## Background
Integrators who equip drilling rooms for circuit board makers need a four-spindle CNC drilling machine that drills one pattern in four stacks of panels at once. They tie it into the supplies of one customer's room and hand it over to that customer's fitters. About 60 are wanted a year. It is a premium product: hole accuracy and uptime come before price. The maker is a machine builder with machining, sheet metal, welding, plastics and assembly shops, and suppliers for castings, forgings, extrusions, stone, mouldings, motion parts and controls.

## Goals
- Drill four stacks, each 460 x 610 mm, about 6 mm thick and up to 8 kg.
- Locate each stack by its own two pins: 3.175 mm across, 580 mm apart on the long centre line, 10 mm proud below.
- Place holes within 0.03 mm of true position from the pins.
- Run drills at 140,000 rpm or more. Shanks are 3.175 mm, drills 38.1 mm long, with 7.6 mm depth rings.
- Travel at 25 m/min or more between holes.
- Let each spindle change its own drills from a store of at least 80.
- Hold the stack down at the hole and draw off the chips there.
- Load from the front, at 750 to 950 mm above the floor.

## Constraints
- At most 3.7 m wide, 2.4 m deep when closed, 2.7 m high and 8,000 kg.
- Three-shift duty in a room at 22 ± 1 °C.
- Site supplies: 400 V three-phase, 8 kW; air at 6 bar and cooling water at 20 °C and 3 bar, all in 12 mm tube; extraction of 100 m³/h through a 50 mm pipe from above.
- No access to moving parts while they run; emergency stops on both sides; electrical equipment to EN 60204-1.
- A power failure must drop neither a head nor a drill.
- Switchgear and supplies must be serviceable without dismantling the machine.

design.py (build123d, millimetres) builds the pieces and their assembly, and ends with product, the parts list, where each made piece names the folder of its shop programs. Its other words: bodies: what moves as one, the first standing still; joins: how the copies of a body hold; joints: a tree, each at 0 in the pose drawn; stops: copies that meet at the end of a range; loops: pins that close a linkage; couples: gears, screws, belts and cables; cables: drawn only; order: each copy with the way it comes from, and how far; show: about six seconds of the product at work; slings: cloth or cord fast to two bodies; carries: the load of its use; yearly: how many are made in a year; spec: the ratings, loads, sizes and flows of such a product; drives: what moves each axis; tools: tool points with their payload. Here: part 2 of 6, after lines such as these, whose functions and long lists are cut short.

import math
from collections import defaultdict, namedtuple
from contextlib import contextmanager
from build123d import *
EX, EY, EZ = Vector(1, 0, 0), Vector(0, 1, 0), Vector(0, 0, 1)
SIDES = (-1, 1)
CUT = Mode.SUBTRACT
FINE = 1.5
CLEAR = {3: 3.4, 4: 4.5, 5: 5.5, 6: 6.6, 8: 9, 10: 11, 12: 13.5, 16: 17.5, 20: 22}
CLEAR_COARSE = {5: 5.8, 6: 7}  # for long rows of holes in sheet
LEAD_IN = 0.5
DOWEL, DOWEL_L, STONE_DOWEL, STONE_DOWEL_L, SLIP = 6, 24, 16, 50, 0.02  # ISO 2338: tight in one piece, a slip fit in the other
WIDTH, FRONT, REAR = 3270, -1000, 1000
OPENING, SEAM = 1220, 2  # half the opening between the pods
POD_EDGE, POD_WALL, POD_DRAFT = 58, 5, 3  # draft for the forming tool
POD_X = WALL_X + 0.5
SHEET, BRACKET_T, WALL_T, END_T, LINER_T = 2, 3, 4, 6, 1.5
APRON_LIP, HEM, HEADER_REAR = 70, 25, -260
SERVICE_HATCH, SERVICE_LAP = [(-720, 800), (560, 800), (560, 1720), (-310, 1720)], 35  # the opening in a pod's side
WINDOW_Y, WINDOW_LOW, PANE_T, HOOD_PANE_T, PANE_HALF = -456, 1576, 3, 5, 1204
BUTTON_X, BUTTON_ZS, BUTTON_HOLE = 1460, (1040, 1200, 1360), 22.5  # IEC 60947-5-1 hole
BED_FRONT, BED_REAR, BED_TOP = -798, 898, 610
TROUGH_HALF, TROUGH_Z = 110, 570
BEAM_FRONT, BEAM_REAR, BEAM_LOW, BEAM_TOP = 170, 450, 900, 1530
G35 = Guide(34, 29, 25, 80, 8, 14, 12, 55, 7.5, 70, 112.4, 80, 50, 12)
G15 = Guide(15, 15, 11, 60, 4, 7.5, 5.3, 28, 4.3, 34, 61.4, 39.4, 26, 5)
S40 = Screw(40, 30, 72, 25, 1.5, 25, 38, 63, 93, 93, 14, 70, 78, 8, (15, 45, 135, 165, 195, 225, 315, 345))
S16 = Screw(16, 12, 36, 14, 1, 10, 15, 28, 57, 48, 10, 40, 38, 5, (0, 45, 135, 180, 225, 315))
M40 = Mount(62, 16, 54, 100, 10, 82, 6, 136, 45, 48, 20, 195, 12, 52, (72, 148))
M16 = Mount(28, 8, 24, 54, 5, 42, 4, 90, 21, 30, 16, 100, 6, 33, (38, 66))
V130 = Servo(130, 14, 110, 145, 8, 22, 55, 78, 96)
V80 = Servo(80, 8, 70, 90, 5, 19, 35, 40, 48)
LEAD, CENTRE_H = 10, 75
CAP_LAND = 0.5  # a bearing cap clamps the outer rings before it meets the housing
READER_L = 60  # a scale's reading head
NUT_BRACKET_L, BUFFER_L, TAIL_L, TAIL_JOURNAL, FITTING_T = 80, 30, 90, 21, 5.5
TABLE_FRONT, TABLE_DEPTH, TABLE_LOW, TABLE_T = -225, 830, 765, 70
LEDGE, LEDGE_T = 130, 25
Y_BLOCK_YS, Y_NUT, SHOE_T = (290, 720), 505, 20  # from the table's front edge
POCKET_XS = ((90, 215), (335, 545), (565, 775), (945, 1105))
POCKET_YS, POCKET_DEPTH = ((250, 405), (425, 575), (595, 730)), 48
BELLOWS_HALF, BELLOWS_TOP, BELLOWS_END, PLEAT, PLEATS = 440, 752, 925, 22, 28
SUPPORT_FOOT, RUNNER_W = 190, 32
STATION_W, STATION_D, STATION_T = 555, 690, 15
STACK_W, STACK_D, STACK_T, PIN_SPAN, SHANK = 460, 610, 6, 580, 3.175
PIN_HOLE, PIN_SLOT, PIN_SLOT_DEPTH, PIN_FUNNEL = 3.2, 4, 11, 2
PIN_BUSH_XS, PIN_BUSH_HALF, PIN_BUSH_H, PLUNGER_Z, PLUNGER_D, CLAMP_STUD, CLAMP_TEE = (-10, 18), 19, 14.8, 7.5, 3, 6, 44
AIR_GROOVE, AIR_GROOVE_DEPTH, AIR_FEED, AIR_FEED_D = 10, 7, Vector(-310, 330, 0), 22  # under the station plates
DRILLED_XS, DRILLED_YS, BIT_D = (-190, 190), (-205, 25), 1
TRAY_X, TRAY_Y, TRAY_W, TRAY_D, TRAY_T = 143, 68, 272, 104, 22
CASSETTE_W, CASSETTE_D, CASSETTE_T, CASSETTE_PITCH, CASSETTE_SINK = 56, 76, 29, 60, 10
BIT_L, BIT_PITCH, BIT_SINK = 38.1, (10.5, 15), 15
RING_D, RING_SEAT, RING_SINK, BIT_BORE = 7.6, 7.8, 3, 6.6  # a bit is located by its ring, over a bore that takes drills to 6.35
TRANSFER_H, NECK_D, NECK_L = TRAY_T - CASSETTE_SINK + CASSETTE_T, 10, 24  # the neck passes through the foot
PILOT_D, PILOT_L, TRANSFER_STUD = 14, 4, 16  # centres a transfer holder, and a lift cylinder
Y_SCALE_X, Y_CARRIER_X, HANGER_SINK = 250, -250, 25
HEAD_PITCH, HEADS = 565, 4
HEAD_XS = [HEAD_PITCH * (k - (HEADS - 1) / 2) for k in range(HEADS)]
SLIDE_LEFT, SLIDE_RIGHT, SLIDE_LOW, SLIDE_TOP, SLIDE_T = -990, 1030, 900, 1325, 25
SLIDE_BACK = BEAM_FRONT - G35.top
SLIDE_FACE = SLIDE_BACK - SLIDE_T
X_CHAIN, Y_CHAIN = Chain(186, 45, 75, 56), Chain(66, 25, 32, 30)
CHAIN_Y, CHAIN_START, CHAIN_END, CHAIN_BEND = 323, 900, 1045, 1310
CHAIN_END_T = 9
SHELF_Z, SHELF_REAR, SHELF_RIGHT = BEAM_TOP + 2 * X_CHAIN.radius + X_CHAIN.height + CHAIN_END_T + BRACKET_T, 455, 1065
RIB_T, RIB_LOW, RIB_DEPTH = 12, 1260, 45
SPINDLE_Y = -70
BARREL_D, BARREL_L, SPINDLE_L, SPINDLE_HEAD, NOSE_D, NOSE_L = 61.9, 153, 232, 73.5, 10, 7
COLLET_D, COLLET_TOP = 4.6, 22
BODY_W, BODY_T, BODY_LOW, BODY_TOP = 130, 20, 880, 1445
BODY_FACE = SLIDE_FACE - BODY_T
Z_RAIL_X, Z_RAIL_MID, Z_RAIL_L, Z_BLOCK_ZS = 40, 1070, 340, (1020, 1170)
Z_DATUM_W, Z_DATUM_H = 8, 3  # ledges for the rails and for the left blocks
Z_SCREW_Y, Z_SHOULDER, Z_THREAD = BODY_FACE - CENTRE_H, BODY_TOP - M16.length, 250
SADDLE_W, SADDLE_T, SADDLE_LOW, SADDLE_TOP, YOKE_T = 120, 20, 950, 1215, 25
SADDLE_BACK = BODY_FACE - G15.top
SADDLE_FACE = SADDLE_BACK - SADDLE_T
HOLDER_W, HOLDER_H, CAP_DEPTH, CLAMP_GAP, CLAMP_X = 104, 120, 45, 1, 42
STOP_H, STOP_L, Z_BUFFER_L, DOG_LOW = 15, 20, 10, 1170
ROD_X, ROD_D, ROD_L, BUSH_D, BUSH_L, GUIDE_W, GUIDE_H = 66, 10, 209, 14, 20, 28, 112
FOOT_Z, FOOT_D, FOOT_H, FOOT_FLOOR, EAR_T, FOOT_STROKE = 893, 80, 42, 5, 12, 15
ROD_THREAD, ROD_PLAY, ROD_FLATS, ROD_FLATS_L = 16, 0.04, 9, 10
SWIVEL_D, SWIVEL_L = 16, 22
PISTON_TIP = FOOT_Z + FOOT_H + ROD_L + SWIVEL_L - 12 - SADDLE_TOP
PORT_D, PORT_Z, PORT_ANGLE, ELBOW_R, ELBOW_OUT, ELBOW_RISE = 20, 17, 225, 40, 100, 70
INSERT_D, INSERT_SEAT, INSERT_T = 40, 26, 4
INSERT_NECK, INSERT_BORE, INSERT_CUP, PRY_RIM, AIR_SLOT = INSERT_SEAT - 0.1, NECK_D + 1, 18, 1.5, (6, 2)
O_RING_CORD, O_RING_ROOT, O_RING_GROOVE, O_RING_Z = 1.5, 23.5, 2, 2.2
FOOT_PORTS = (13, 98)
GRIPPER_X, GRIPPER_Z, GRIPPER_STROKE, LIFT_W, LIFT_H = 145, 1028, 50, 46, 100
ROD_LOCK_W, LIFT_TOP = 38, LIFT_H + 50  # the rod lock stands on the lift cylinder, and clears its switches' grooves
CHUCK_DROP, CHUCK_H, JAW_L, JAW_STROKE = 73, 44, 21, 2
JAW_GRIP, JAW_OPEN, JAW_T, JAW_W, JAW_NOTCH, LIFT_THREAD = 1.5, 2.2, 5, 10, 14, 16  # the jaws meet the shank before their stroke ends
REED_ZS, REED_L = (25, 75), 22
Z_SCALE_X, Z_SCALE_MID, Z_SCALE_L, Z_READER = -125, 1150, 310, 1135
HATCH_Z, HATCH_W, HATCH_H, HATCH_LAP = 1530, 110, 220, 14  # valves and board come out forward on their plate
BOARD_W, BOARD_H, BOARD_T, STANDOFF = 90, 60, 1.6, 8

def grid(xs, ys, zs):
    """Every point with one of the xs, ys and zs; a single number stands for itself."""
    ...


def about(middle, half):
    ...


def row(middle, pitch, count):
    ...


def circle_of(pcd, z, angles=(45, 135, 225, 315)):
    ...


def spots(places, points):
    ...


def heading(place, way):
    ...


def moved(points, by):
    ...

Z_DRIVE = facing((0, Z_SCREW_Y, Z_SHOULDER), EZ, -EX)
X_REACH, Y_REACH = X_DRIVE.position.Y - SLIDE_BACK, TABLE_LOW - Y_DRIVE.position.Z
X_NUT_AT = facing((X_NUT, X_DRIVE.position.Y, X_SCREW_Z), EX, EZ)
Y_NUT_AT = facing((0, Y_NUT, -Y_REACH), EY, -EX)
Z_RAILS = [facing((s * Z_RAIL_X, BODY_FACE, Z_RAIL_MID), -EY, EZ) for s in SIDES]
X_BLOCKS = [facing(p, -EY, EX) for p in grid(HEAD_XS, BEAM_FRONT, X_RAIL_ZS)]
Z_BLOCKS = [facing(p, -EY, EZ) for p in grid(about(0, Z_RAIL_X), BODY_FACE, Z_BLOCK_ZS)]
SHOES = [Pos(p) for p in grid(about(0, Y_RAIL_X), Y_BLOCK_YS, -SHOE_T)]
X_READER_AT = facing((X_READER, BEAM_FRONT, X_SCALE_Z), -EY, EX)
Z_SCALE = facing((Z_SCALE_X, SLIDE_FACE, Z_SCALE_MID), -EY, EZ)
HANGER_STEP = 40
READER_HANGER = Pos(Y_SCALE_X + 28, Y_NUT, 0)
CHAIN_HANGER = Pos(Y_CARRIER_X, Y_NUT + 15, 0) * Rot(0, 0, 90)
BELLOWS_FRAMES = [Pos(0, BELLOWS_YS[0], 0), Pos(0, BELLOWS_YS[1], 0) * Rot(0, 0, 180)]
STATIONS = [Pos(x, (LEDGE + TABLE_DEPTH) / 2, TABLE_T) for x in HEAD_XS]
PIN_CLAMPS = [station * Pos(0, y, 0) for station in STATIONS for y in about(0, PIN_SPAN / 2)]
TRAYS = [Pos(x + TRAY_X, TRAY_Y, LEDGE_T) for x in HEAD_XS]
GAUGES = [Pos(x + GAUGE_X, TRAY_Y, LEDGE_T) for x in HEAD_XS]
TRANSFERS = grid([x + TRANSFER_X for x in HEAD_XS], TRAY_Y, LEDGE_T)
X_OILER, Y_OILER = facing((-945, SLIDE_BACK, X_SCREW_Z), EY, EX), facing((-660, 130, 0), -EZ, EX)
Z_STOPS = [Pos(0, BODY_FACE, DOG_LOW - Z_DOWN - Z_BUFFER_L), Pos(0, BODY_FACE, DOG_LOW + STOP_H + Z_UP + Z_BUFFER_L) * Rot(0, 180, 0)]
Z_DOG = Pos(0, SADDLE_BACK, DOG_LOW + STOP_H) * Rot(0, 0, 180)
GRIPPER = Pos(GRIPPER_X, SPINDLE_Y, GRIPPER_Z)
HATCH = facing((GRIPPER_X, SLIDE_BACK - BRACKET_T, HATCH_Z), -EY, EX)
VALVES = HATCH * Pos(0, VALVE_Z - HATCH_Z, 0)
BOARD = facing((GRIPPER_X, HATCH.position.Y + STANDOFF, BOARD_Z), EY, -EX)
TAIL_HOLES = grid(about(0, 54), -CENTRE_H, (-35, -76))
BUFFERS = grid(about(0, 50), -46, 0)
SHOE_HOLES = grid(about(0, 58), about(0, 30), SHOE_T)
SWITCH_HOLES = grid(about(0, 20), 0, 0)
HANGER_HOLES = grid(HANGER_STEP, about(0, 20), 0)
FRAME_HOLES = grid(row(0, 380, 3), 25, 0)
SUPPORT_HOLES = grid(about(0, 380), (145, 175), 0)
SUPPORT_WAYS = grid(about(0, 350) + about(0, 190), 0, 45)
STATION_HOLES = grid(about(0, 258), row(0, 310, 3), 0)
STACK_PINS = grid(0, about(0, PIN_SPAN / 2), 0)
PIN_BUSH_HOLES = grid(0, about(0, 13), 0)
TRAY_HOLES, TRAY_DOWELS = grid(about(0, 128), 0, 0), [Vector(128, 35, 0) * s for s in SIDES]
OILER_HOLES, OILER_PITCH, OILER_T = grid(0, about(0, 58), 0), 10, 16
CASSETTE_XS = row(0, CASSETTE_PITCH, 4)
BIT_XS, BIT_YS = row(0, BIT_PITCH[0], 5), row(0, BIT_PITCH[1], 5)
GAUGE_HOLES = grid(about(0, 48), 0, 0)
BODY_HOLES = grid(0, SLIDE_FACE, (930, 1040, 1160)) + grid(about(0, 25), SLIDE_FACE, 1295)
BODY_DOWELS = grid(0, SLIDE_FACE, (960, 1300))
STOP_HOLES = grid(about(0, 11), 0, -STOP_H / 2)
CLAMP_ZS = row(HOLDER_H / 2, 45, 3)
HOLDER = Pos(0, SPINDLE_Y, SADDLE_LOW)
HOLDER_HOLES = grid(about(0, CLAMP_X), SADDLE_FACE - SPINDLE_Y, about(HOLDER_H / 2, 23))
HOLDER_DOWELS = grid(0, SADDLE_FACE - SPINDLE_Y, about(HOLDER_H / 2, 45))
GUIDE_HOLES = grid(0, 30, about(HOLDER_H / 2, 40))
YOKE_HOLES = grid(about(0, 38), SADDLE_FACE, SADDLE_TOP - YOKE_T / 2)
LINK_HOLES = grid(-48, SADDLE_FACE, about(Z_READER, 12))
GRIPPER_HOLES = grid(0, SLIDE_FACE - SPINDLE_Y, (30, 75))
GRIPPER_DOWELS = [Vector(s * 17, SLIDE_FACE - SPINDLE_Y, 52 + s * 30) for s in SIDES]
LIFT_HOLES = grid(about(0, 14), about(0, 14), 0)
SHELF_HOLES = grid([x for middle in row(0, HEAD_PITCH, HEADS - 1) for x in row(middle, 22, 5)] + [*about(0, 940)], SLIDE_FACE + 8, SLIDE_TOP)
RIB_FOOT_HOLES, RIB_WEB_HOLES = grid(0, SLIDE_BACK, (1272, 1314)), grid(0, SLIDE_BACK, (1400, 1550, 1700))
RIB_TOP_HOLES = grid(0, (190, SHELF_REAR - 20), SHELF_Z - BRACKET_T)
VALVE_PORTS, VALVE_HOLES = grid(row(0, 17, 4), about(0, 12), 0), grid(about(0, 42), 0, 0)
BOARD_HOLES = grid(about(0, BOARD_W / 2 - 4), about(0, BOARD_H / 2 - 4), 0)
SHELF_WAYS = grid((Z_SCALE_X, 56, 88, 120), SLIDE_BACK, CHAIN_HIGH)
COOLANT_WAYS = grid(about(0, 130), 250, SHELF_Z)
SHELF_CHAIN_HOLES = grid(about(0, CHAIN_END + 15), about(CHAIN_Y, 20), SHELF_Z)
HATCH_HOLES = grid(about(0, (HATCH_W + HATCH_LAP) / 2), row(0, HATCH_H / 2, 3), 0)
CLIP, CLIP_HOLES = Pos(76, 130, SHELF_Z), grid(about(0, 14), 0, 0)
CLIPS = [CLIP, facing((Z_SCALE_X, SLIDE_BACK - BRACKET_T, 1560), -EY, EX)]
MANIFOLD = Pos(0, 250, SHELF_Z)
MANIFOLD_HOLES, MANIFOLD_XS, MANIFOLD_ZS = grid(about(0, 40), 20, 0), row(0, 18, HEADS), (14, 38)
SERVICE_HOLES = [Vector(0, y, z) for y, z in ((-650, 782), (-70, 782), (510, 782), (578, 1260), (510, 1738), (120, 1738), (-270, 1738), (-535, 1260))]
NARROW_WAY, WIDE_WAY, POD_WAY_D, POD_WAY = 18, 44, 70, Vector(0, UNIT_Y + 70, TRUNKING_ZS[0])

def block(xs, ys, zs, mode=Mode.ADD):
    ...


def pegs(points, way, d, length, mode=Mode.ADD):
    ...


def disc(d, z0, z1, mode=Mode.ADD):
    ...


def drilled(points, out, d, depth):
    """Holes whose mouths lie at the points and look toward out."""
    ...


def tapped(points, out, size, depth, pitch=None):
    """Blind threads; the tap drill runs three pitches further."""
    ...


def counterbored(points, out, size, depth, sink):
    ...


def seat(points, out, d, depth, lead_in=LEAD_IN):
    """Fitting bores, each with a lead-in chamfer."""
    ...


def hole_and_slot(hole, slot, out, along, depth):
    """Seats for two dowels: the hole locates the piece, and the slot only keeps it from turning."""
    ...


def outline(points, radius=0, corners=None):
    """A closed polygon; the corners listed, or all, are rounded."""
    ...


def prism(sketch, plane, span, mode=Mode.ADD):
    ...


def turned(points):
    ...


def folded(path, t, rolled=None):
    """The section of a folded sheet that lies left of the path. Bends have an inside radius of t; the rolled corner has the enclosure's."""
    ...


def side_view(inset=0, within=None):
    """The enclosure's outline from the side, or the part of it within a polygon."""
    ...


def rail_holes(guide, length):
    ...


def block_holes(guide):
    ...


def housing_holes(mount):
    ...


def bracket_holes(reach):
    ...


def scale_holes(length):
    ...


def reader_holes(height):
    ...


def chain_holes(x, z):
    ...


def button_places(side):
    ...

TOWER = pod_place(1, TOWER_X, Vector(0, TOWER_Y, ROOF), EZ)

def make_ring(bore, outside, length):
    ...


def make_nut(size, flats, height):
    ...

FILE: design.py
def make_outer_ring(screw, mount):
    section = mount.bearing_d - screw.journal
    with BuildPart() as ring:
        disc(mount.bearing_d, 0, mount.bearing_w)
        disc(screw.journal + 0.45 * section, 0, mount.bearing_w, CUT)
        disc(screw.journal + 0.75 * section + 0.06, *about(mount.bearing_w / 2, mount.bearing_w / 4 + 0.03), CUT)
    return ring.part


def make_lock_nut(screw):
    with BuildPart() as nut:
        with BuildSketch():
            Circle(screw.journal / 2 + 7)
            Circle(screw.journal / 2, mode=CUT)
            with PolarLocations(screw.journal / 2 + 7, 4):
                Rectangle(4, 4, mode=CUT)
        extrude(amount=screw.thread_l - 5)
    return nut.part


def make_coupling(screw, servo):  # hubs, discs and clamp screws in one
    length = servo.coupling_l
    with BuildPart() as coupling:
        disc(servo.coupling_d, 0, length)
        chamfer(coupling.edges().filter_by(GeomType.CIRCLE), 1)
        for z in (0.33 * length, 0.63 * length):
            add(Pos(0, 0, z) * make_ring(servo.coupling_d - 8, servo.coupling_d + 1, 0.04 * length), mode=CUT)
        drilled(grid(0.33 * servo.coupling_d, servo.coupling_d / 2, (0.16 * length, 0.84 * length)), EY, 0.15 * servo.coupling_d, 0.3 * servo.coupling_d)
        disc(screw.end, 0, length / 2, CUT)
        disc(servo.shaft, length / 2, length, CUT)
    return coupling.part


def servo_plugs(servo, length):
    """Where the power and the encoder cable leave their keyed plugs."""
    return grid(servo.flange / 2 + 22, 0, (length - 62, length - 20))


def make_servo(servo, length):
    half, cap = servo.flange / 2, length - 40
    with BuildPart() as case:
        block(about(0, half), about(0, half), (0, cap))
        chamfer(case.edges().filter_by(Axis.Z), 4)
        for p in circle_of(servo.flange * math.sqrt(2), 0):
            block(about(p.X, 0.19 * servo.flange), about(p.Y, 0.19 * servo.flange), (servo.flange_t, cap), CUT)
        disc(servo.flange - 6, cap, length)
        disc(servo.pilot - 0.04, -3, 0)
        pegs(servo_plugs(servo, length), -EX, 24, 32)
        drilled(circle_of(servo.pcd, 0), -EZ, CLEAR[servo.bolt], servo.flange_t)
        disc(servo.shaft + 0.1, -3, cap, CUT)
        disc(half + 0.2, 19.95, cap - 19.95, CUT)
    return case.part


def make_servo_rotor(servo, length):
    with BuildPart() as rotor:
        disc(servo.shaft, -servo.shaft_l, length - 41)
        chamfer(rotor.edges().sort_by(Axis.Z)[0], LEAD_IN)
        disc(servo.flange / 2, 20, length - 60)
    return rotor.part


def drive_housing(mount, servo):
    """Bearing block and motor wall on one sole, so that both seats are in line."""
    half, wall, top = mount.width / 2, mount.length - mount.wall, mount.cap_d / 2 + 2
    section = [(-CENTRE_H, 0), (top, 0), (top, mount.block_l), (-mount.floor, mount.block_l), (-mount.floor, wall), (half, wall), (half, mount.length), (-CENTRE_H, mount.length)]
    with BuildPart() as housing:
        prism(outline(section, 11, (3, 4)), Plane.YZ, about(0, half))
        disc(mount.shoulder, 0, mount.block_l, CUT)
        seat([(0, 0, 0)], -EZ, mount.bearing_d, 2 * mount.bearing_w)
        disc(servo.coupling_d + 4, wall - 11, mount.length, CUT)
        seat([(0, 0, mount.length)], EZ, servo.pilot, 5)
        tapped(circle_of(mount.cap_pcd, 0, (0, 90, 180, 270)), -EZ, mount.cap_bolt, 2 * mount.cap_bolt + 1)
        tapped(circle_of(servo.pcd, mount.length), EZ, servo.bolt, mount.wall - 6)
        drilled(housing_holes(mount), -EY, CLEAR[mount.bolt], CENTRE_H - mount.floor)
    return housing.part


def make_drive_housing():
    with BuildPart() as housing:
        add(drive_housing(M40, V130))
        tapped(BUFFERS, -EZ, 8, 18)
    return housing.part


def make_z_housing():
    return drive_housing(M16, V80)


def bearing_cap(mount):
    with BuildPart() as cap:
        disc(mount.cap_d, -mount.cap_t, -CAP_LAND)
        disc(mount.bearing_d, -CAP_LAND, 0)
        disc(mount.shoulder, -mount.cap_t, 0, CUT)
        drilled(circle_of(mount.cap_pcd, 0, (0, 90, 180, 270)), EZ, CLEAR[mount.cap_bolt], mount.cap_t)
    return cap.part


def make_bearing_cap():
    return bearing_cap(M40)


def make_z_bearing_cap():
    return bearing_cap(M16)


def make_spacer():
    return make_ring(S40.journal + 0.2, S40.journal + 12, S40.journal_l - S40.thread_l - 2 * M40.bearing_w)


def make_z_spacer():
    return make_ring(S16.journal + 0.2, S16.journal + 6, S16.journal_l - S16.thread_l - 2 * M16.bearing_w)


def make_tail_block():
    half = [(M40.width / 2, -CENTRE_H), (M40.width / 2, -25), (42, -25), (42, 42)]
    with BuildPart() as tail:
        prism(outline(half + [(-x, y) for x, y in half[::-1]]), Plane.XY, (-TAIL_L, 0))
        seat([(0, 0, 0)], EZ, M40.bearing_d, TAIL_L)
        tapped(BUFFERS, EZ, 8, 18)
        drilled(TAIL_HOLES, -EY, CLEAR[12], CENTRE_H - 25)
    return tail.part


def nut_bracket(reach):
    half = NUT_BRACKET_L / 2
    with BuildPart() as bracket:
        block(about(0, M40.width / 2), (-64, reach), about(0, half))
        seat([(0, 0, -half)], -EZ, S40.nut_d, NUT_BRACKET_L)
        tapped(circle_of(S40.pcd, -half, S40.angles), -EZ, S40.bolt, 18)
        tapped(bracket_holes(reach), EY, 10, 22)
    return bracket.part


def make_x_nut_bracket():
    return nut_bracket(X_REACH - FITTING_T)


def make_y_nut_bracket():
    return nut_bracket(Y_REACH - FITTING_T)


def make_fitting_plate():
    """Ground to the gap measured over the nut's bracket, so that the nut runs on the screw's axis."""
    with BuildPart() as plate:
        with BuildSketch():
            RectangleRounded(M40.width, NUT_BRACKET_L - 2, 4)
        extrude(amount=FITTING_T)
        drilled([(p.X, p.Z, 0) for p in bracket_holes(0)], -EZ, CLEAR[10], FITTING_T)
    return plate.part


def oiler_ports(outlets):
    """The inlet's mouth, and then the outlets'."""
    return grid(20, row(0, OILER_PITCH, outlets + 1), OILER_T / 2)


def make_oiler(outlets):
    with BuildPart() as oiler:
        block(about(0, 12), about(0, 66), (0, OILER_T))
        pegs(oiler_ports(outlets), -EX, 8, 8)
        drilled(OILER_HOLES, -EZ, CLEAR[5], OILER_T)
    return oiler.part


def make_scale(length):
    with BuildPart() as bar:
        block(about(0, length / 2), about(0, 15), (0, 10))
        block(about(0, length / 2 - 24), about(0, 15), (10, 22))
        chamfer(bar.edges().filter_by(Axis.X).group_by(Axis.Z)[-1], 3)
        drilled(scale_holes(length), -EZ, CLEAR[5], 10)
    return bar.part


def make_reader(height):
    with BuildPart() as reader:
        block(about(0, READER_L / 2), (-40, -16), (2, height))
        tapped(reader_holes(height), EZ, 5, 10)
    return reader.part


def make_switch(height):
    with BuildPart() as switch:
        block(about(0, 26), about(0, 9), (0, 4))
        block(about(0, 13), about(0, 9), (4, height))
        drilled(SWITCH_HOLES, -EZ, CLEAR[4], 4)
    return switch.part


def make_carrier(chain, run, end):
    """An energy chain: it lies from x = 0 to its bend at run, and returns to end."""
    middle, half = chain.radius + chain.height / 2, chain.width / 2
    with BuildPart() as carrier:
        with BuildSketch(Plane.XZ.offset(half - 6), Plane.XZ.offset(-half)):
            with Locations((run, middle)):
                Circle(middle)
                Circle(middle - chain.height, mode=CUT)
                Rectangle(middle, 2 * middle, align=(Align.MAX, Align.CENTER), mode=CUT)
            Rectangle(run, chain.height, align=Align.MIN)
            with Locations((end, 2 * chain.radius)):
                Rectangle(run - end, chain.height, align=Align.MIN)
        extrude(amount=6)
        links = [Pos(x, 0, z + chain.height / 2) for start, z in ((0, 0), (end, 2 * chain.radius)) for x in range(int(start) + 15, int(run) - 14, chain.link)]
        bent = [Pos(run, 0, middle) * Rot(0, a, 0) * Pos(0, 0, chain.radius - 1) for a in (30, 70, 110, 150)]
        with Locations([link * Pos(0, 0, s * (chain.height / 2 - inset)) for group, inset in ((links, 1.5), (bent, 3.5)) for link in group for s in SIDES]):
            Box(chain.link / 2, chain.width - 6, 3)
        pegs([link.position + EY * (s * half - 1) for link in links + bent for s in SIDES], EY, 0.6 * chain.height, 2)
        drilled(chain_holes(0, 0), -EZ, CLEAR[5], 3)
        drilled(chain_holes(0, chain.height), EZ, 11, 3)
    return carrier.part


def make_carrier_end(chain):
    """The moving end bracket, which straddles the last link."""
    with BuildPart() as bracket:
        block((0, 30), about(0, chain.width / 2 + 6), (5 - chain.height, CHAIN_END_T))
        block((0, 30), about(0, chain.width / 2 + 1.1), (-chain.height, 0), CUT)
        drilled(chain_holes(0, CHAIN_END_T), EZ, 5, CHAIN_END_T)
    return bracket.part


def hanger(drop, toe):
    web = HANGER_STEP / 2 + BRACKET_T / 2
    with BuildPart() as strap:
        prism(folded([(-toe, -drop), (web, -drop), (web, -BRACKET_T), (HANGER_STEP + 12, -BRACKET_T)], BRACKET_T), Plane.XZ, about(0, 30))
        drilled(HANGER_HOLES, EZ, 5, BRACKET_T)
        drilled(grid(0, about(0, 20), -drop), -EZ, CLEAR[5], BRACKET_T)
    return strap.part


def make_reader_hanger():
    """Its long toe is the flag of the limit switches."""
    return hanger(TABLE_LOW - BED_TOP - G35.top, 70)


def make_carrier_hanger():
    return hanger(TABLE_LOW - BED_TOP - 2 * Y_CHAIN.radius - Y_CHAIN.height - CHAIN_END_T, 12)


# Table


def make_shoe():
    with BuildPart() as shoe:
        block(about(0, 75), about(0, 48), (0, SHOE_T))
        counterbored(moved(block_holes(G35), EZ * (SHOE_T - G35.top)), EZ, 8, SHOE_T, 10)
        drilled(SHOE_HOLES, EZ, 10, SHOE_T)
    return shoe.part


def make_table():
    half = HEADS * HEAD_PITCH / 2
    with BuildPart() as table:
        block(about(0, half), (0, TABLE_DEPTH), (0, TABLE_T))
        block(about(0, half), (0, LEDGE), (LEDGE_T, TABLE_T), CUT)
        with BuildSketch():
            for x0, x1 in POCKET_XS:
                for y0, y1 in POCKET_YS:
                    with Locations(grid(about(0, (x0 + x1) / 2), (y0 + y1) / 2, 0)):
                        RectangleRounded(x1 - x0, y1 - y0, 16)
        extrude(amount=POCKET_DEPTH, mode=CUT)
        counterbored(moved(spots(SHOES, SHOE_HOLES) + spots(Y_NUT_AT, bracket_holes(Y_REACH)), EZ * TABLE_T), EZ, 10, TABLE_T, 28)
        tapped(spots(STATIONS, STATION_HOLES), EZ, 6, 14)
        tapped(spots(TRAYS, TRAY_HOLES) + spots(GAUGES, GAUGE_HOLES), EZ, 5, 12)
        tapped(spots(PIN_CLAMPS, PIN_BUSH_HOLES), EZ, 4, 10)
        seat(TRANSFERS, EZ, PILOT_D, PILOT_L + 1)
        tapped(TRANSFERS, EZ, 8, TRANSFER_STUD + 2)
        drilled(spots(TRAYS, TRAY_DOWELS), EZ, DOWEL, LEDGE_T)
        with BuildSketch(Plane.XY.offset(TABLE_T)) as grooves:
            with Locations(grid(0, about(STATIONS[0].position.Y, PIN_SPAN / 2), 0)):
                SlotCenterToCenter(2 * (HEAD_XS[-1] + CLAMP_TEE + AIR_GROOVE), AIR_GROOVE)
            with Locations((AIR_FEED.X, STATIONS[0].position.Y)):
                Rectangle(AIR_GROOVE, PIN_SPAN)
            fillet(grooves.vertices().filter_by(lambda v: abs(v.X - AIR_FEED.X) < AIR_GROOVE), 12)
        extrude(amount=-AIR_GROOVE_DEPTH, mode=CUT)
        drilled([AIR_FEED], -EZ, AIR_FEED_D, TABLE_T)
        drilled([g.position for g in GAUGES], EZ, 14, LEDGE_T)
        tapped(spots(BELLOWS_FRAMES, FRAME_HOLES) + spots(Y_OILER, OILER_HOLES), -EZ, 5, 12)
        counterbored(moved(spots([READER_HANGER, CHAIN_HANGER], HANGER_HOLES), EZ * TABLE_T), EZ, 5, TABLE_T, HANGER_SINK)
    return table.part


def make_bellows(length):
    low = BRACKET_T + 0.1
    with BuildPart() as bellows:
        for k in range(2 * PLEATS + 1):
            half, top = BELLOWS_HALF - PLEAT * (k % 2), BELLOWS_TOP - BED_TOP - PLEAT * (k % 2)
            with BuildSketch(Plane.XZ.offset(-k * length / (2 * PLEATS))):
                add(outline([(-half, low), (3 - half, low), (3 - half, top - 3), (half - 3, top - 3), (half - 3, low), (half, low), (half, top), (-half, top)]))
        loft(ruled=True)
        block(about(0, BELLOWS_HALF), (0, BRACKET_T), (0, 2 * BRACKET_T), CUT)  # clears the support's bend
    return bellows.part


def make_runner():  # the bellows' stiffeners slide on it
    with BuildPart() as runner:
        block(about(0, RUNNER_W / 2), about(0, BELLOWS_END - SUPPORT_FOOT - 1), (0, BRACKET_T))
    return runner.part


def make_bellows_frame():
    low = BED_TOP + 5 - TABLE_LOW
    with BuildPart() as frame:
        prism(folded([(40, 0), (0, 0), (0, low)], BRACKET_T), Plane.YZ, about(0, BELLOWS_HALF))
        block(about(0, BELLOWS_HALF - 35), (0, BRACKET_T), (low, BELLOWS_TOP - PLEAT - 2 - TABLE_LOW), CUT)
        drilled(FRAME_HOLES, EZ, CLEAR[5], BRACKET_T)
    return frame.part


def make_front_support():
    with BuildPart() as support:
        prism(folded([(-BRACKET_T, BELLOWS_TOP - BED_TOP), (-BRACKET_T, 0), (SUPPORT_FOOT, 0)], BRACKET_T), Plane.YZ, about(0, BELLOWS_HALF))
        drilled(SUPPORT_HOLES, -EZ, CLEAR_COARSE[6], BRACKET_T)
    return support.part


def make_rear_support():
    with BuildPart() as support:
        add(make_front_support())
        prism(outline([(-TROUGH_HALF, 8), (TROUGH_HALF, 8), (TROUGH_HALF, 220), (-TROUGH_HALF, 220)], 8), Plane.XY, (0, BRACKET_T), CUT)
        drilled(SUPPORT_WAYS, EY, WIDE_WAY, BRACKET_T)
    return support.part


def make_station_plate():
    """The pin clamps stand free in its windows, so it can be changed without losing the datum."""
    left, right = PIN_BUSH_XS[0] - 3, CLAMP_TEE + 8
    with BuildPart() as plate:
        with BuildSketch():
            RectangleRounded(STATION_W, STATION_D, 4)
            with Locations(moved(STACK_PINS, EX * ((left + right) / 2))):
                RectangleRounded(right - left, 2 * PIN_BUSH_HALF + 4, 5, mode=CUT)
        extrude(amount=STATION_T)
        counterbored(moved(STATION_HOLES, EZ * STATION_T), EZ, 6, STATION_T, 7)
    return plate.part


def make_pin_bush():
    """Its screws are tightened while a gauge pin in the station's own spindle stands in its hole."""
    side = Vector(PIN_BUSH_XS[1], 0, PLUNGER_Z)
    with BuildPart() as bush:
        block(PIN_BUSH_XS, about(0, PIN_BUSH_HALF), (0, PIN_BUSH_H))
        seat([EZ * PIN_BUSH_H], EZ, PIN_HOLE, PIN_BUSH_H, PIN_FUNNEL)
        counterbored(moved(PIN_BUSH_HOLES, EZ * PIN_BUSH_H), EZ, 4, PIN_BUSH_H, PIN_BUSH_H - 8)
        tapped([side], EX, 8, CLAMP_STUD + 2)
        drilled([side], EX, PLUNGER_D + 0.1, side.X)
    return bush.part


def make_slot_bush():  # the rear pin only keeps the stack from turning
    with BuildPart() as bush:
        add(make_pin_bush())
        with BuildSketch(Plane.XY.offset(PIN_BUSH_H)):
            SlotCenterToCenter(PIN_SLOT, PIN_HOLE, rotation=90)
        extrude(amount=-PIN_SLOT_DEPTH, mode=CUT)
        with BuildSketch(Plane.XY.offset(PIN_BUSH_H)):
            SlotCenterToCenter(PIN_SLOT, PIN_HOLE + 2 * PIN_FUNNEL + 0.4, rotation=90)
        extrude(amount=-PIN_FUNNEL - 0.5, taper=45, mode=CUT)
    return bush.part


def clamp_tee(side):
    return Vector(CLAMP_TEE + side * 6, 0, -AIR_GROOVE_DEPTH / 2)


def make_clamp_cylinder():  # released, and in one piece with its plunger
    """Air drives the plunger out by up to 2 mm, and it presses the stack's pin to the far side of its hole."""
    face = PIN_BUSH_XS[1]
    with BuildPart() as cylinder:
        pegs([(PIN_HOLE / 2 + 1, 0, PLUNGER_Z)], EX, PLUNGER_D, face)
        pegs([(face, 0, PLUNGER_Z)], -EX, 8, CLAMP_STUD)
        pegs([(face, 0, PLUNGER_Z)], EX, 13, CLAMP_TEE + 5 - face)
        pegs([clamp_tee(0)], EZ, 5, PLUNGER_Z)
        pegs([clamp_tee(-1)], EX, 6, 12)
    return cylinder.part


def make_stack():
    with BuildPart() as stack:
        block(about(0, STACK_W / 2), about(0, STACK_D / 2), (0, STACK_T))
        pegs(STACK_PINS, -EZ, SHANK, 10)
        chamfer(stack.edges().group_by(Axis.Z)[0], LEAD_IN)
        drilled(grid(DRILLED_XS, DRILLED_YS, STACK_T), EZ, BIT_D + 0.1, STACK_T - 0.5)
    return stack.part


def make_tray():
    with BuildPart() as tray:
        block(about(0, TRAY_W / 2), about(0, TRAY_D / 2), (0, TRAY_T))
        with BuildSketch(Plane.XY.offset(TRAY_T)):
            with Locations(grid(CASSETTE_XS, 0, 0)):
                RectangleRounded(CASSETTE_W + 0.3, CASSETTE_D + 0.3, 5.5)
        extrude(amount=-CASSETTE_SINK, mode=CUT)
        counterbored(moved(TRAY_HOLES, EZ * TRAY_T), EZ, 5, TRAY_T, 6)
        hole_and_slot(*TRAY_DOWELS, -EZ, EX, TRAY_T)
        drilled(grid(CASSETTE_XS, -TRAY_D / 2, TRAY_T - CASSETTE_SINK / 2), -EY, 4, (TRAY_D - CASSETTE_D) / 2)
    return tray.part


def make_cassette():
    with BuildPart() as cassette:
        with BuildSketch():
            RectangleRounded(CASSETTE_W, CASSETTE_D, 6)
        extrude(amount=CASSETTE_T)
        drilled(grid(BIT_XS, BIT_YS, CASSETTE_T), EZ, BIT_BORE, CASSETTE_T)
        seat(grid(BIT_XS, BIT_YS, CASSETTE_T), EZ, RING_SEAT, RING_SINK)
    return cassette.part


def make_bit():
    """A board drill with its depth ring; the tip is the origin."""
    with BuildPart() as bit:
        turned([(0, 0), (BIT_D / 2, 0.3), (BIT_D / 2, 10), (SHANK / 2, 13), (SHANK / 2, BIT_SINK), (RING_D / 2, BIT_SINK), (RING_D / 2, BIT_SINK + 4),
                (SHANK / 2, BIT_SINK + 4), (SHANK / 2, BIT_L - 0.3), (SHANK / 2 - 0.3, BIT_L), (0, BIT_L)])
    return bit.part


def make_transfer_holder():
    top, neck, pilot, relief = TRANSFER_H, TRANSFER_H - NECK_L, (PILOT_D - SLIP) / 2, -PILOT_L - 3
    with BuildPart() as holder:
        turned([(0, -TRANSFER_STUD), (3.2, -TRANSFER_STUD), (4, 0.8 - TRANSFER_STUD), (4, relief), (3.1, relief), (3.1, -PILOT_L), (pilot, -PILOT_L), (pilot, 0),
                (11, 0), (11, neck - 6), (NECK_D / 2, neck), (NECK_D / 2, top), (0, top)])
        seat([EZ * top], EZ, RING_SEAT, RING_SINK)
        drilled([EZ * top], EZ, BIT_BORE, RING_SINK + BIT_SINK + 3)
    return holder.part


def make_gauge():
    with BuildPart() as gauge:
        block(about(0, 56), about(0, 28), (0, 6))
        block(about(0, 40), about(0, 28), (6, 46))
        chamfer(gauge.edges().group_by(Axis.Z)[-1], 2)
        disc(26, 46, 52)
        disc(9, 16, 52, CUT)
        drilled(GAUGE_HOLES, -EZ, CLEAR[5], 6)
    return gauge.part


def make_gauge_amplifier():
    with BuildPart() as amplifier:
        block(about(0, 38), (-40, -28), (20, 36))
        chamfer(amplifier.edges().group_by(Axis.Y)[0], 1.5)
    return amplifier.part


# Cross-slide


def make_slide():
    heads = [Pos(x, 0, 0) for x in HEAD_XS]
    with BuildPart() as slide:
        block((SLIDE_LEFT, SLIDE_RIGHT), (SLIDE_FACE, SLIDE_BACK), (SLIDE_LOW, SLIDE_TOP))
        counterbored(moved(spots(X_BLOCKS, block_holes(G35)), -EY * SLIDE_T), -EY, 8, SLIDE_T, 10)
        counterbored(moved(spots(X_NUT_AT, bracket_holes(X_REACH)), -EY * SLIDE_T), -EY, 10, SLIDE_T, 12)
        counterbored(spots(X_READER_AT, reader_holes(G35.top + SLIDE_T)), -EY, 5, SLIDE_T, 8)
        tapped(spots(heads, BODY_HOLES + spots(GRIPPER, GRIPPER_HOLES)), -EY, 8, 17)
        tapped(spots(heads, spots(Z_SCALE, scale_holes(Z_SCALE_L))), -EY, 5, 12)
        drilled(spots(heads, BODY_DOWELS + spots(GRIPPER, GRIPPER_DOWELS)), -EY, DOWEL, SLIDE_T)
        counterbored(moved(spots(heads, RIB_FOOT_HOLES), -EY * SLIDE_T), -EY, 6, SLIDE_T, 8)
        tapped(spots(X_OILER, OILER_HOLES), EY, 5, 12)
        tapped(SHELF_HOLES, EZ, 5, 12)
    return slide.part

def make_shelf():
    heads, face = [Pos(x, 0, 0) for x in HEAD_XS], SLIDE_BACK - BRACKET_T
    path = [(SHELF_REAR, SHELF_Z - HEM), (SHELF_REAR, SHELF_Z), (face, SHELF_Z), (face, SLIDE_TOP + BRACKET_T), (SLIDE_FACE + 1, SLIDE_TOP + BRACKET_T)]
    with BuildPart() as shelf:
        prism(folded(path, BRACKET_T), Plane.YZ, about(0, CHAIN_END + 32))
        for ends in ((-OPENING, SLIDE_LEFT), (SHELF_RIGHT, OPENING)):
            block(ends, (SLIDE_FACE, SLIDE_BACK), (SLIDE_TOP, SHELF_Z - 60), CUT)
        drilled(SHELF_HOLES, -EZ, CLEAR_COARSE[5], BRACKET_T)
        drilled(spots(heads, RIB_WEB_HOLES), EY, CLEAR[5], BRACKET_T)
        drilled(spots(heads, RIB_TOP_HOLES), -EZ, CLEAR[5], BRACKET_T)
        with BuildSketch(*[head * HATCH for head in heads]):
            RectangleRounded(HATCH_W, HATCH_H, 5)
        extrude(amount=-BRACKET_T, mode=CUT)
        drilled(spots(heads, spots(HATCH, HATCH_HOLES)), -EY, 3, BRACKET_T)
        for clip in CLIPS:
            drilled(spots(heads, spots(clip, CLIP_HOLES)), heading(clip, EZ), 3, BRACKET_T)
        drilled(spots(heads, SHELF_WAYS), EY, NARROW_WAY, BRACKET_T)
        drilled(COOLANT_WAYS, EZ, WIDE_WAY, BRACKET_T)
        drilled(SHELF_CHAIN_HOLES, EZ, CLEAR[5], BRACKET_T)
        drilled(spots(MANIFOLD, MANIFOLD_HOLES), EZ, CLEAR[5], BRACKET_T)
    return shelf.part


def make_shelf_rib():
    """Ties the shelf's web and top to the back of the slide. The cables lie in its notch."""
    top, rear, back, heel = SHELF_Z - BRACKET_T, SHELF_REAR - 8, SLIDE_BACK + RIB_DEPTH, SLIDE_BACK + 28
    (near, far), floor = about(CHAIN_Y, X_CHAIN.width / 2 + 8), BEAM_TOP + 2 * X_CHAIN.radius - 4
    corners = [(SLIDE_BACK, RIB_LOW), (heel, RIB_LOW), (heel, SLIDE_TOP - 14), (back, SLIDE_TOP + 5), (back, BEAM_TOP + 30), (rear, floor - 22), (rear, top),
               (far, top), (far, floor), (near, floor), (near, top), (SLIDE_BACK + 5, top), (SLIDE_BACK, top - 5)]
    with BuildPart() as rib:
        prism(outline(corners, 6, (2, 4, 8, 9)), Plane.YZ, about(0, RIB_T / 2))
        tapped(RIB_FOOT_HOLES, -EY, 6, 15)
        tapped(RIB_WEB_HOLES, -EY, 5, 12)
        tapped(RIB_TOP_HOLES, EZ, 5, 12)
    return rib.part


def make_valve_plate():
    valves, posts = HATCH.inverse() * VALVES, HATCH.inverse() * BOARD * Pos(0, 0, -STANDOFF)
    with BuildPart() as plate:
        with BuildSketch():
            RectangleRounded(HATCH_W + 2 * HATCH_LAP, HATCH_H + 2 * HATCH_LAP, 5)
        extrude(amount=BRACKET_T)
        drilled(HATCH_HOLES, -EZ, CLEAR[3], BRACKET_T)
        drilled(spots(valves, VALVE_PORTS), -EZ, 13, BRACKET_T)
        drilled(spots(valves, VALVE_HOLES), -EZ, CLEAR[5], BRACKET_T)
        drilled(spots(posts, BOARD_HOLES), -EZ, 3, BRACKET_T)
        disc(NARROW_WAY, 0, BRACKET_T, CUT)
    return plate.part


def make_tube_holder():
    with BuildPart() as holder:
        block(about(0, 20), about(0, 7), (0, 3))
        block(about(0, 8), about(0, 7), (3, 46))
        drilled(grid(0, 7, MANIFOLD_ZS), EY, 8.4, 14)
        drilled(CLIP_HOLES, -EZ, CLEAR[3], 3)
    return holder.part


def make_manifold():  # coolant: the lower gallery feeds the spindles, the upper one drains them
    with BuildPart() as manifold:
        block(about(0, 50), (-16, 28), (0, 52))
        for side, z in zip(SIDES, MANIFOLD_ZS):
            drilled([(side * 50, 0, z)], EX * side, 12 - FINE, 86)
            drilled([(side * 50, 0, z)], EX * side, 12, 10)
        drilled(grid(MANIFOLD_XS, -16, MANIFOLD_ZS), -EY, 5, 16)
        drilled(grid(MANIFOLD_XS, -16, MANIFOLD_ZS), -EY, 6, 7)
        tapped(MANIFOLD_HOLES, -EZ, 5, 12)
    return manifold.part


def make_valve_block():
    with BuildPart() as valves:
        block(about(0, 50), about(0, 30), (-20, 0))
        for x in row(0, 19, 4):
            block(about(x, 8), (-30, 45), (-44, -20))
        pegs([(36, 30, -10)], EY, 14, 18)  # the foot's pressure regulator
        pegs(VALVE_PORTS, EZ, 11, 20)
        tapped(VALVE_HOLES, EZ, 5, 10)
    return valves.part


def make_valve_board():
    with BuildPart() as board:
        block(about(0, BOARD_W / 2), about(0, BOARD_H / 2), (0, BOARD_T))
        drilled(BOARD_HOLES, -EZ, 3.2, BOARD_T)
    return board.part


# Z head


def make_z_body():
    """The lower dowel locates it; the upper one stands in a slot and only keeps it upright."""
    edge = Z_RAIL_X - G15.width / 2
    with BuildPart() as body:
        block(about(0, BODY_W / 2), (BODY_FACE, SLIDE_FACE), (BODY_LOW, BODY_TOP))
        counterbored(moved(BODY_HOLES, -EY * BODY_T), -EY, 8, BODY_T, 10)
        hole_and_slot(*BODY_DOWELS, EY, EZ, BODY_T)
        for side in SIDES:
            block((side * edge, side * (edge - Z_DATUM_W)), (BODY_FACE - Z_DATUM_H, BODY_FACE), about(Z_RAIL_MID, Z_RAIL_L / 2))
        tapped(spots(Z_RAILS, rail_holes(G15, Z_RAIL_L)), -EY, 4, 9)
        tapped(spots(Z_STOPS, STOP_HOLES), -EY, 5, 12)
        drilled(spots(Z_DRIVE, housing_holes(M16)), -EY, M16.bolt, BODY_T)
    return body.part


def make_z_stop():
    with BuildPart() as stop:
        block(about(0, 18), (-STOP_L, 0), (-STOP_H, 0))
        drilled(STOP_HOLES, EY, CLEAR[5], STOP_L)
        drilled([(0, -G15.top / 2, 0)], EZ, 4, STOP_H)
    return stop.part


def make_saddle():
    with BuildPart() as saddle:
        block(about(0, SADDLE_W / 2), (SADDLE_FACE, SADDLE_BACK), (SADDLE_LOW, SADDLE_TOP))
        counterbored(moved(spots(Z_BLOCKS, block_holes(G15)), -EY * SADDLE_T), -EY, 4, SADDLE_T, 4.5)
        drilled(spots(HOLDER, HOLDER_HOLES) + YOKE_HOLES, -EY, 6, SADDLE_T)
        block((-SADDLE_W / 2, -Z_RAIL_X - G15.block_w / 2), (SADDLE_BACK, SADDLE_BACK + Z_DATUM_H), (SADDLE_LOW, SADDLE_TOP))
        drilled(spots(HOLDER, HOLDER_DOWELS), -EY, DOWEL, SADDLE_T)
        tapped(LINK_HOLES, -EY, 5, 11)
        tapped(spots(Z_DOG, STOP_HOLES), EY, 5, 12)
    return saddle.part


def make_yoke():
    """Takes the ball nut between two arms that carry the foot's cylinders."""
    back, tip, notch = SADDLE_FACE - Z_SCREW_Y, SPINDLE_Y - Z_SCREW_Y - 15, -24
    half = [(SADDLE_W / 2, back), (ROD_X + 15, 0), (ROD_X + 15, tip), (ROD_X - 14, tip), (ROD_X - 14, notch)]
    with BuildPart() as yoke:
        prism(outline(half + [(-x, y) for x, y in half[::-1]], 7, range(1, 9)), Plane.XY, (0, YOKE_T))
        seat([(0, 0, 0)], -EZ, S16.nut_d, YOKE_T)
        tapped(circle_of(S16.pcd, 0, S16.angles), -EZ, S16.bolt, 12)
        drilled(grid(about(0, ROD_X), SPINDLE_Y - Z_SCREW_Y, 0), -EZ, 16, YOKE_T)  # ISO 6432 nose, M16 x 1.5
        drilled([(p.X, back, YOKE_T / 2) for p in YOKE_HOLES], EY, CLEAR[6], back - notch)
    return yoke.part


def make_spindle_holder():
    back = SADDLE_FACE - SPINDLE_Y
    with BuildPart() as holder:
        block(about(0, HOLDER_W / 2), (CLAMP_GAP / 2, back), (0, HOLDER_H))
        disc(BARREL_D, 0, HOLDER_H, CUT)
        tapped(grid(about(0, CLAMP_X), CLAMP_GAP / 2, CLAMP_ZS), -EY, 6, 15)
        counterbored([(p.X, 0, p.Z) for p in HOLDER_HOLES], -EY, 6, back, back - 56)
        seat(HOLDER_DOWELS, EY, DOWEL + SLIP, DOWEL_L / 2 + 2)
        for side in SIDES:
            tapped(moved(GUIDE_HOLES, EX * (side * HOLDER_W / 2)), EX * side, 5, 11)
    return holder.part


def make_spindle_cap():
    with BuildPart() as cap:
        block(about(0, HOLDER_W / 2), (-CAP_DEPTH, -CLAMP_GAP / 2), (0, HOLDER_H))
        chamfer(cap.edges().filter_by(Axis.Z).group_by(Axis.Y)[0], 3)
        disc(BARREL_D, 0, HOLDER_H, CUT)
        counterbored(grid(about(0, CLAMP_X), -CAP_DEPTH, CLAMP_ZS), -EY, 6, CAP_DEPTH, 8)
    return cap.part


def spindle_ports():
    """Mouths of the two coolant elbows and, between them, of the bearing air's."""
    return circle_of(SPINDLE_HEAD + 18, BARREL_L + 38, (240, 300, 270))


def make_spindle():
    r, head = BARREL_D / 2, SPINDLE_HEAD / 2
    with BuildPart() as spindle:
        turned([(0, 0), (r - 4, 0), (r, 4), (r, BARREL_L), (head, BARREL_L), (head, SPINDLE_L - 1), (head - 1, SPINDLE_L), (0, SPINDLE_L)])
        for z in (187, 199, 211, 223):
            add(Pos(0, 0, z) * make_ring(SPINDLE_HEAD - 1.2, SPINDLE_HEAD + 1, 0.8), mode=CUT)
        pegs(spindle_ports(), -EZ, 13, 30)
        for p in spindle_ports():
            pegs([p - EZ * 23], Vector(-p.X, -p.Y, 0), 11, 12)
        pegs(grid(about(0, 16), -12, SPINDLE_L), EZ, 16, 14)  # motor plug and collet air
        disc(NOSE_D + 0.1, 0, 150, CUT)
        disc(26.2, 19.95, 26.05, CUT)
    return spindle.part


def make_spindle_shaft():
    with BuildPart() as shaft:
        disc(NOSE_D, -NOSE_L, 149)
        disc(26, 20, 26)  # thrust runner
        disc(COLLET_D, -NOSE_L, COLLET_TOP, CUT)
    return shaft.part


def make_collet():
    """Four jaws that the spindle's springs hold shut."""
    with BuildPart() as collet:
        disc(COLLET_D, -NOSE_L, COLLET_TOP)
        disc(SHANK - 0.04, -NOSE_L, COLLET_TOP, CUT)
        with Locations(Rot(0, 0, 0), Rot(0, 0, 90)):
            Box(7, 0.4, 30, mode=CUT)
    return collet.part


def make_rod_guide():
    with BuildPart() as guide:
        block(about(0, GUIDE_W / 2), (-18, 40), about(0, GUIDE_H / 2))
        for side in SIDES:
            seat([(0, 0, side * GUIDE_H / 2)], EZ * side, BUSH_D, GUIDE_H / 2)
        counterbored(moved(GUIDE_HOLES, Vector(GUIDE_W / 2, 0, -HOLDER_H / 2)), EX, 5, GUIDE_W, 7)
    return guide.part


def make_foot_rod():
    with BuildPart() as rod:
        disc(ROD_D - ROD_PLAY, 0, ROD_L)
        chamfer(rod.edges().filter_by(GeomType.CIRCLE), LEAD_IN)
        for side in SIDES:
            block((side * ROD_FLATS / 2, side * ROD_D), about(0, ROD_D), (ROD_L - ROD_FLATS_L, ROD_L), CUT)
        tapped([(0, 0, 0)], -EZ, 6, ROD_THREAD)
        tapped([(0, 0, ROD_L)], EZ, 6, ROD_THREAD)
    return rod.part


def make_swivel():  # its ball floats 0.75 each way; drawn centred and in one
    with BuildPart() as swivel:
        disc(SWIVEL_D, 0, SWIVEL_L - 8)
        add(Pos(0, 0, SWIVEL_L - 8) * make_nut(6, 12, 8))
        disc(6, -12, 0)
        tapped([EZ * SWIVEL_L], EZ, 6, 14)
    return swivel.part


def make_foot_cylinder():
    """ISO 6432, bore 16. Its shoulder is the origin, and its nose points down."""
    with BuildPart() as cylinder:
        turned([(0, -16), (8, -16), (8, 0), (11, 0), (11, 25), (9, 25), (9, 85), (11, 85), (11, 110), (6, 110), (6, 128), (0, 128)])
        pegs(grid(0, -8, FOOT_PORTS), -EY, 10, 16)
        disc(6.1, -16, 30, CUT)
        disc(16, 30, 40 + FOOT_STROKE, CUT)
    return cylinder.part


def make_foot_piston():
    with BuildPart() as piston:
        disc(6, PISTON_TIP, 30)
        disc(15.9, 30, 40)
    return piston.part


def port_way():
    return EX.rotate(Axis.Z, PORT_ANGLE)


def make_pressure_foot():
    with BuildPart() as foot:
        with BuildSketch(Plane.XY.offset(FOOT_H - EAR_T)) as ears:
            Circle(FOOT_D / 2 + 4)
            SlotCenterToCenter(2 * ROD_X, 20)
            fillet(ears.vertices().filter_by(lambda v: abs(v.X) < ROD_X - 1 and abs(abs(v.Y) - 10) < 0.01), 12)
        extrude(amount=EAR_T)
        disc(FOOT_D, 0, FOOT_H)
        seat([(0, 0, FOOT_H)], EZ, BARREL_D + 0.6, FOOT_H - FOOT_FLOOR)
        seat([(0, 0, 0)], -EZ, INSERT_SEAT, FOOT_FLOOR)
        drilled(grid(about(0, ROD_X), 0, FOOT_H), EZ, CLEAR[6], EAR_T)
        drilled([port_way() * (FOOT_D / 2) + EZ * PORT_Z], port_way(), PORT_D + 0.1, 14)
    return foot.part


def make_foot_insert():
    """Pushed in by hand and held by an O-ring; a blade under its bevelled rim prises it out."""
    r, rim, (low, high) = INSERT_NECK / 2, INSERT_D / 2, about(O_RING_Z, O_RING_GROOVE / 2)
    with BuildPart() as insert:
        turned([(INSERT_BORE / 2, -INSERT_T), (rim, -INSERT_T), (rim, -PRY_RIM), (rim - 2 * PRY_RIM, 0), (r, 0), (r, low), (O_RING_ROOT / 2, low), (O_RING_ROOT / 2, high), (r, high),
                (r, FOOT_FLOOR - LEAD_IN), (r - LEAD_IN, FOOT_FLOOR), (INSERT_CUP / 2, FOOT_FLOOR), (INSERT_CUP / 2, 0), (INSERT_BORE / 2, 0)])
        with Locations(Pos(0, 0, -INSERT_T), Pos(0, 0, -INSERT_T) * Rot(0, 0, 90)):
            Box(INSERT_D + 2, AIR_SLOT[0], 2 * AIR_SLOT[1], mode=CUT)  # grooves that admit air
    return insert.part


def make_elbow():
    start, bend = BARREL_D / 2 + 1, ELBOW_OUT - ELBOW_R
    with BuildPart() as elbow:
        with BuildLine(Plane.XZ):
            Line((start, 0), (bend, 0))
            RadiusArc((bend, 0), (ELBOW_OUT, ELBOW_R), -ELBOW_R)
            Line((ELBOW_OUT, ELBOW_R), (ELBOW_OUT, ELBOW_RISE))
        with BuildSketch(Plane.YZ.offset(start)):
            Circle(PORT_D / 2)
            Circle(PORT_D / 2 - 1.5, mode=CUT)
        sweep()
    return elbow.part


def make_reader_link():
    holes = LINK_HOLES + spots(Z_SCALE * Pos(Z_READER - Z_SCALE_MID, 0, 0), reader_holes(SLIDE_FACE - SADDLE_FACE))
    with BuildPart() as link:
        with BuildSketch():
            with Locations((Z_SCALE_X + 52, 0)):
                RectangleRounded(70, 60, 5)
        extrude(amount=BRACKET_T)
        drilled([(p.X, p.Z - Z_READER, 0) for p in holes], -EZ, CLEAR[5], BRACKET_T)
    return link.part


def make_gripper_bracket():
    back = SLIDE_FACE - SPINDLE_Y
    with BuildPart() as bracket:
        prism(outline([(-26, -20), (back, -20), (back, 92), (back - 20, 92), (back - 20, 0), (-26, 0)], 12, [4]), Plane.YZ, about(0, 27))
        drilled(GRIPPER_HOLES, EY, CLEAR[8], 20)
        counterbored(moved(LIFT_HOLES, -EZ * 20), -EZ, 5, 20, 6)
        seat([-EZ * 20], -EZ, PILOT_D, 20)
        seat(GRIPPER_DOWELS, EY, DOWEL + SLIP, 20)
    return bracket.part


def lift_ports():
    """The cylinder's two ports, and then the rod lock's."""
    return grid(LIFT_W / 2 + 14, 0, (15, LIFT_H - 15, (LIFT_H + LIFT_TOP) / 2))


def make_lift_cylinder():
    with BuildPart() as cylinder:
        with BuildSketch():
            RectangleRounded(LIFT_W, LIFT_W, 5)
            with GridLocations(16, LIFT_W, 2, 2):
                Rectangle(4, 6, mode=CUT)  # sensor grooves
        extrude(amount=LIFT_H)
        block(about(0, ROD_LOCK_W / 2), about(0, ROD_LOCK_W / 2), (LIFT_H, LIFT_TOP))
        pegs(lift_ports(), -EX, 10, 20)
        disc(PILOT_D - SLIP, -PILOT_L, 0)
        chamfer(cylinder.edges().sort_by(Axis.Z)[0], LEAD_IN)
        disc(10.1, -PILOT_L, LIFT_TOP, CUT)
        disc(25, 70 - GRIPPER_STROKE, 80, CUT)
        tapped(LIFT_HOLES, -EZ, 5, 13)
    return cylinder.part


def reed_places():
    return [Pos(side * 8, LIFT_W / 2 - 3, z) for side, z in zip(SIDES, REED_ZS)]


def make_reed_switch():
    with BuildPart() as switch:
        block(about(0, 2), (0, 5), about(0, REED_L / 2))
    return switch.part


def make_lift_rod():
    top = LIFT_TOP + GRIPPER_STROKE
    with BuildPart() as rod:
        disc(10, LIFT_THREAD - CHUCK_DROP - 10, top)
        disc(8, -CHUCK_DROP - 10, top + 10)
        disc(24.9, 70, 80)
    return rod.part


def make_stop_nut():
    with BuildPart() as nut:
        turned([(4, 0), (9, 0), (9, 12), (6, 18), (4, 18)])
    return nut.part


def make_chuck():
    """A small air gripper whose two jaws close toward its axis."""
    reach = JAW_OPEN + JAW_T
    with BuildPart() as chuck:
        block(about(0, 20), about(0, 14), (-CHUCK_H, 0))
        chamfer(chuck.edges().filter_by(Axis.Z), 3)
        block(about(0, reach + 1), about(0, JAW_W / 2 + 0.03), (-CHUCK_H, -CHUCK_H + 8), CUT)
        block(about(0, reach + 10), about(0, 8.03), (-CHUCK_H + 7.97, -CHUCK_H + 16.03), CUT)
        block(about(0, reach + 1 - JAW_STROKE), about(0, 0.85), (-CHUCK_H + 12.5, -CHUCK_H + 17))
        pegs([(20, 0, -14)], EX, 9, 12)
        tapped([(0, 0, 0)], EZ, 8, 12)
    return chuck.part


def make_jaw():
    """A right-angled vee centres the shank, and a cone leads it in."""
    tip, apex = -CHUCK_H - JAW_L, SHANK / math.sqrt(2) + JAW_GRIP
    with BuildPart() as jaw:
        block((JAW_OPEN, JAW_OPEN + JAW_T), about(0, JAW_W / 2), (tip, -CHUCK_H + 7))
        block((JAW_OPEN, JAW_OPEN + JAW_T), (0.9, JAW_W / 2), (-CHUCK_H + 7, -CHUCK_H + 8))
        block((JAW_OPEN + JAW_T + 1, JAW_OPEN + JAW_T + 10), about(0, 8), (-CHUCK_H + 8, -CHUCK_H + 16))
        for inner, top in ((0.2, 12), (0.9, 16)):
            block((-3, JAW_OPEN + JAW_T + 1), (inner, 8), (-CHUCK_H + 8, -CHUCK_H + top))
        prism(outline([(apex, 0), (0, apex), (0, -apex)]), Plane.XY, (tip, tip + JAW_NOTCH), CUT)
        with Locations((0, 0, tip)):
            Cone(apex + 0.3, apex - 1.7, 3, align=(Align.CENTER, Align.CENTER, Align.MIN), mode=CUT)
    return jaw.part


# Enclosure


def pod_skin(side, inset=0):
    with BuildPart() as skin:
        extrude(Plane.YZ * side_view(inset), amount=WIDTH / 2 - POD_X - inset, taper=POD_DRAFT)
        fillet(skin.faces().sort_by(Axis.X)[-1].edges(), POD_EDGE - inset)
        if side < 0:
            mirror(about=Plane.YZ, mode=Mode.REPLACE)
    return skin.part


def pod_holes(side):
    return [Pos(-side * POD_X, 0, 0) * place for place in button_places(side) + [TOWER] * (side > 0)]


def pod(side):  # thermoformed
    depth = WIDTH / 2 - POD_X
    with BuildPart() as shell:
        add(pod_skin(side))
        add(pod_skin(side, POD_WALL), mode=CUT)
        with Locations(pod_holes(side)):
            Cylinder(BUTTON_HOLE / 2, 4 * POD_WALL, mode=CUT)
        prism(outline(SERVICE_HATCH, 40), Plane.YZ, about(side * depth, 2 * POD_WALL), CUT)
        drilled(moved(SERVICE_HOLES, EX * (side * depth)), EX * side, 7, POD_WALL)
    return shell.part


def make_left_pod():
    return pod(-1)


def make_right_pod():
    return pod(1)


def make_pod_hatch():  # opens the way to servo, gas spring, curtain, lock and buttons
    with BuildPart() as hatch:
        with BuildSketch(Plane.YZ):
            add(outline(SERVICE_HATCH, 40))
            offset(amount=SERVICE_LAP)
        extrude(amount=PANE_T)
        drilled(SERVICE_HOLES, -EX, CLEAR[6], PANE_T)
    return hatch.part


def make_hatch_nut():
    with BuildPart() as nut:
        turned([(2.5, -1.5), (9, -1.5), (9, 0), (3.5, 0), (3.5, POD_WALL - 0.2), (2.5, POD_WALL - 0.2)])
    return nut.part
